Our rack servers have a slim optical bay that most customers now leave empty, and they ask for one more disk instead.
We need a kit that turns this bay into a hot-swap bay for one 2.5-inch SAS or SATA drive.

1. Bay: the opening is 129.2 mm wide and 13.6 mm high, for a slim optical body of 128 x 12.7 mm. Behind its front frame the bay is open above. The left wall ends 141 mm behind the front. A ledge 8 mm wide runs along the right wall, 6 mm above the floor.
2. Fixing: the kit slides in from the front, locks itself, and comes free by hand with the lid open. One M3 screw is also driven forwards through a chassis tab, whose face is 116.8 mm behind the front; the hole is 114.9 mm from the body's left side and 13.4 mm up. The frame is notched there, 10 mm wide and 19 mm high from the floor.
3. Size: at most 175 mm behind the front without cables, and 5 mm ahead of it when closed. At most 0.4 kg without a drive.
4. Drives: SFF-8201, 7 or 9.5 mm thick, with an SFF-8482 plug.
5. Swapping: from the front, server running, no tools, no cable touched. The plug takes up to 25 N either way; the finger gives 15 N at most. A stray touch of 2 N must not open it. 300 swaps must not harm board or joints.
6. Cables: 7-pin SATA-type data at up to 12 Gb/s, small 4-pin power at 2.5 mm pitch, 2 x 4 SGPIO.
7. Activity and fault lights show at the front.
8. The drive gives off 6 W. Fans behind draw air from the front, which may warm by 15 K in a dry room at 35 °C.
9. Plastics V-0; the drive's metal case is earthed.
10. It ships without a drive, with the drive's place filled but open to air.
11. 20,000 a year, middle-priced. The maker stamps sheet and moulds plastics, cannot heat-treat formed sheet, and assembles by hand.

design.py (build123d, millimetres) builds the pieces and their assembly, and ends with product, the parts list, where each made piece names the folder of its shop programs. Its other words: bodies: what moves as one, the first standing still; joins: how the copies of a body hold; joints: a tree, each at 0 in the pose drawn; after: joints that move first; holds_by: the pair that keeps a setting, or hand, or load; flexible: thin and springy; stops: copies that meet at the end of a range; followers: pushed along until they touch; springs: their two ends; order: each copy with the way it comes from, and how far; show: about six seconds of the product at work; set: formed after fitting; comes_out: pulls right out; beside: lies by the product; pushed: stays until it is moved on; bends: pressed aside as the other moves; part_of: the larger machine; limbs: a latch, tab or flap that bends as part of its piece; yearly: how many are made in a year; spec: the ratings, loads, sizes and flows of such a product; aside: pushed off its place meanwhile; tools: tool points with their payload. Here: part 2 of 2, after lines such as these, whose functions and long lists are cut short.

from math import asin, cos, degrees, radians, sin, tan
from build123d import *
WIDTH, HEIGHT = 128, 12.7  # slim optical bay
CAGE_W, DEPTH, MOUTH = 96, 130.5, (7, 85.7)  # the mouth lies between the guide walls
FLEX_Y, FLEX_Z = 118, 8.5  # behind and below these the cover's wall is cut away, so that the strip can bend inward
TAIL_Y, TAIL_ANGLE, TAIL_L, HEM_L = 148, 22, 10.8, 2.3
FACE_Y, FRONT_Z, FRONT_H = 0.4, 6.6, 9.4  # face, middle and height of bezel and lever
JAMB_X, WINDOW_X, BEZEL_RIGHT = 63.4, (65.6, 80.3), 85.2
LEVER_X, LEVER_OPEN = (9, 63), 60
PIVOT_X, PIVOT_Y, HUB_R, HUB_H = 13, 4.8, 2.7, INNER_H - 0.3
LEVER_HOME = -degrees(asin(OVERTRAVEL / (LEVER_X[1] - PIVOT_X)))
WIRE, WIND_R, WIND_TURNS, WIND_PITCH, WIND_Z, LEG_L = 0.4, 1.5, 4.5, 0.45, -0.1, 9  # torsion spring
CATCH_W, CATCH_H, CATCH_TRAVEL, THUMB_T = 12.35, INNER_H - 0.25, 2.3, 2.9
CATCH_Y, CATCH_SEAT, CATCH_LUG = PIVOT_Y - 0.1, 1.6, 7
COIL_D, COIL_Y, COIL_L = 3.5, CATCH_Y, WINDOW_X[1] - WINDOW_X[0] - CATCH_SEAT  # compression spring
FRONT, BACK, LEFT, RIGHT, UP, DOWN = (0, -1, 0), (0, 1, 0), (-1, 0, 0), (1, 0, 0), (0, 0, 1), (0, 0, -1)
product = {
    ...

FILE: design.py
    "stops": [{"joint": "tray", "at": 0, "between": ["Tray frame-1", "Base-1"]},
              *[{"joint": "lever", "at": end, "between": ["Lever-1", "Bezel-1"]} for end in (LEVER_HOME, LEVER_OPEN)],
              *[{"joint": "catch", "at": end, "between": ["Catch-1", "Bezel-1"]} for end in (0, CATCH_TRAVEL)]],
    "followers": [{"joint": "tray", "between": ["Lever-1", "Base-1"], "pushed": True}, {"joint": "catch", "between": ["Catch-1", "Lever-1"], "toward": -1}],
    "limbs": [{"name": "bay latch", "of": "Side latch-1", "box": [[-3, FLEX_Y, 0], [8, TAIL_Y + TAIL_L + 2, HEIGHT]],
               "at": [0, FLEX_Y, HEIGHT / 2], "axis": DOWN, "range": [0, 4.5]}],
    "bends": [["Earth spring-1", "Cover-1"]],

    "springs": [{"copy": "Catch spring-1", "from": ["catch", [WINDOW_X[0] + CATCH_SEAT, COIL_Y, FRONT_Z]], "to": ["tray", [WINDOW_X[1], COIL_Y, FRONT_Z]]},
                {"copy": "Lever spring-1", "from": ["tray", [PIVOT_X + LEG_L, PIVOT_Y + WIND_R, FRONT_Z + WIND_Z]],
                 "to": ["lever", [PIVOT_X + LEG_L, PIVOT_Y - WIND_R, FRONT_Z + WIND_Z + WIND_TURNS * WIND_PITCH]]}],
    "order": [
        {"put": ["Base-1"]},
        {"group": "board", "steps": [
            {"put": ["Backplane-1"]},
            {"put": ["Drive receptacle-1"], "from": FRONT, "travel": 10},
            {"put": ["Data socket-1", "Sideband header-1", "Power header-1"], "from": BACK, "travel": 10}]},
        {"put": ["@board"], "from": UP, "travel": 20},
        {"put": ["Cage screw-5", "Cage screw-6"], "from": BACK, "travel": 10},
        {"put": ["Cover-1"], "from": UP, "travel": 20},
        {"put": ["Filler-1"], "from": RIGHT, "travel": 10},
        {"put": ["Cage screw-3", "Cage screw-4"], "from": RIGHT, "travel": 40},
        {"put": ["Side latch-1"], "from": LEFT, "travel": 10},
        {"put": ["Cage screw-1", "Cage screw-2"], "from": LEFT, "travel": 10},
        {"group": "carrier", "steps": [
            {"put": ["Tray frame-1"]},
            {"put": ["Light pipe-1"], "from": RIGHT, "travel": 10},
            {"put": ["Earth spring-1"], "from": FRONT, "travel": 15},
            {"group": "front", "steps": [
                {"put": ["Bezel-1"]},
                {"group": "release", "steps": [{"put": ["Catch-1"]}, {"put": ["Catch spring-1"], "from": RIGHT, "travel": 15}]},
                {"put": ["@release"], "path": [[0.5, 0, 0], [0, 20, 0]]},  # its nose passes the boss, and springs in ahead of it
                {"group": "handle", "steps": [{"put": ["Lever-1"]}, {"put": ["Lever spring-1"], "from": BACK, "travel": 10}]},
                {"put": ["@handle"], "from": FRONT, "travel": 15, "aside": {"Catch-1": [CATCH_TRAVEL, 0, 0]}},
                {"put": ["Pivot pin-1"], "from": DOWN, "travel": 15}]},
            {"put": ["@front"], "from": FRONT, "travel": 20},
            {"put": ["Bezel screw-1", "Bezel screw-2"], "from": BACK, "travel": 15},
            {"put": ["Dummy drive-1"], "from": UP, "travel": 15},
            {"put": ["Dummy screw-1", "Dummy screw-2"], "from": LEFT, "travel": 15},
            {"put": ["Dummy screw-3", "Dummy screw-4"], "from": RIGHT, "travel": 15}]},
        {"put": ["@carrier"], "from": FRONT, "travel": DEPTH + 5},  # with its lever open
        {"put": [f"Drive screw-{n}" for n in range(1, 5)], "from": RIGHT, "travel": 20},
    ],
    "show": [{"move": {"catch": CATCH_TRAVEL}, "seconds": 0.5},
             {"move": {"lever": 35, "tray": 3.5}, "seconds": 0.6},
             {"move": {"lever": LEVER_OPEN, "tray": 5.5, "catch": 0}, "seconds": 0.4},
             {"move": {"tray": 110}, "seconds": 1.4},
             {"move": {"tray": 5.5}, "seconds": 1.4},
             {"move": {"lever": 35, "tray": 3.5}, "seconds": 0.4},
             {"move": {"lever": 5, "tray": 0.5}, "seconds": 0.4},
             {"move": {"lever": 0, "tray": 0}, "seconds": 0.4},  # the hook's ramp pushes the catch aside, and it snaps back
             {"light": True, "seconds": 1}],
    "spec": {
        "size": [WIDTH, 160, None], "volts": 5, "watts": 6,  # the drive's watts; 12 V passes through to it as well
        "mates": [["Tray frame-1", "drive 2.5 bay"], ["Dummy drive-1", "drive 2.5"], ["Filler-1", "M3"]],  # the dummy has only a drive's outline and side holes
        "swap": {"pull": FRONT, "grip": "Lever-1", "release": "catch", "tools": False},
        "air": {"in": FRONT, "watts": 6, "rise": 15},  # the board closes the rear, and the air leaves upward by the cover's ten windows
        "work": [{"drive": "lever", "by": "finger", "out": "tray", "travel": 5, "newtons": 25}],
    },
}
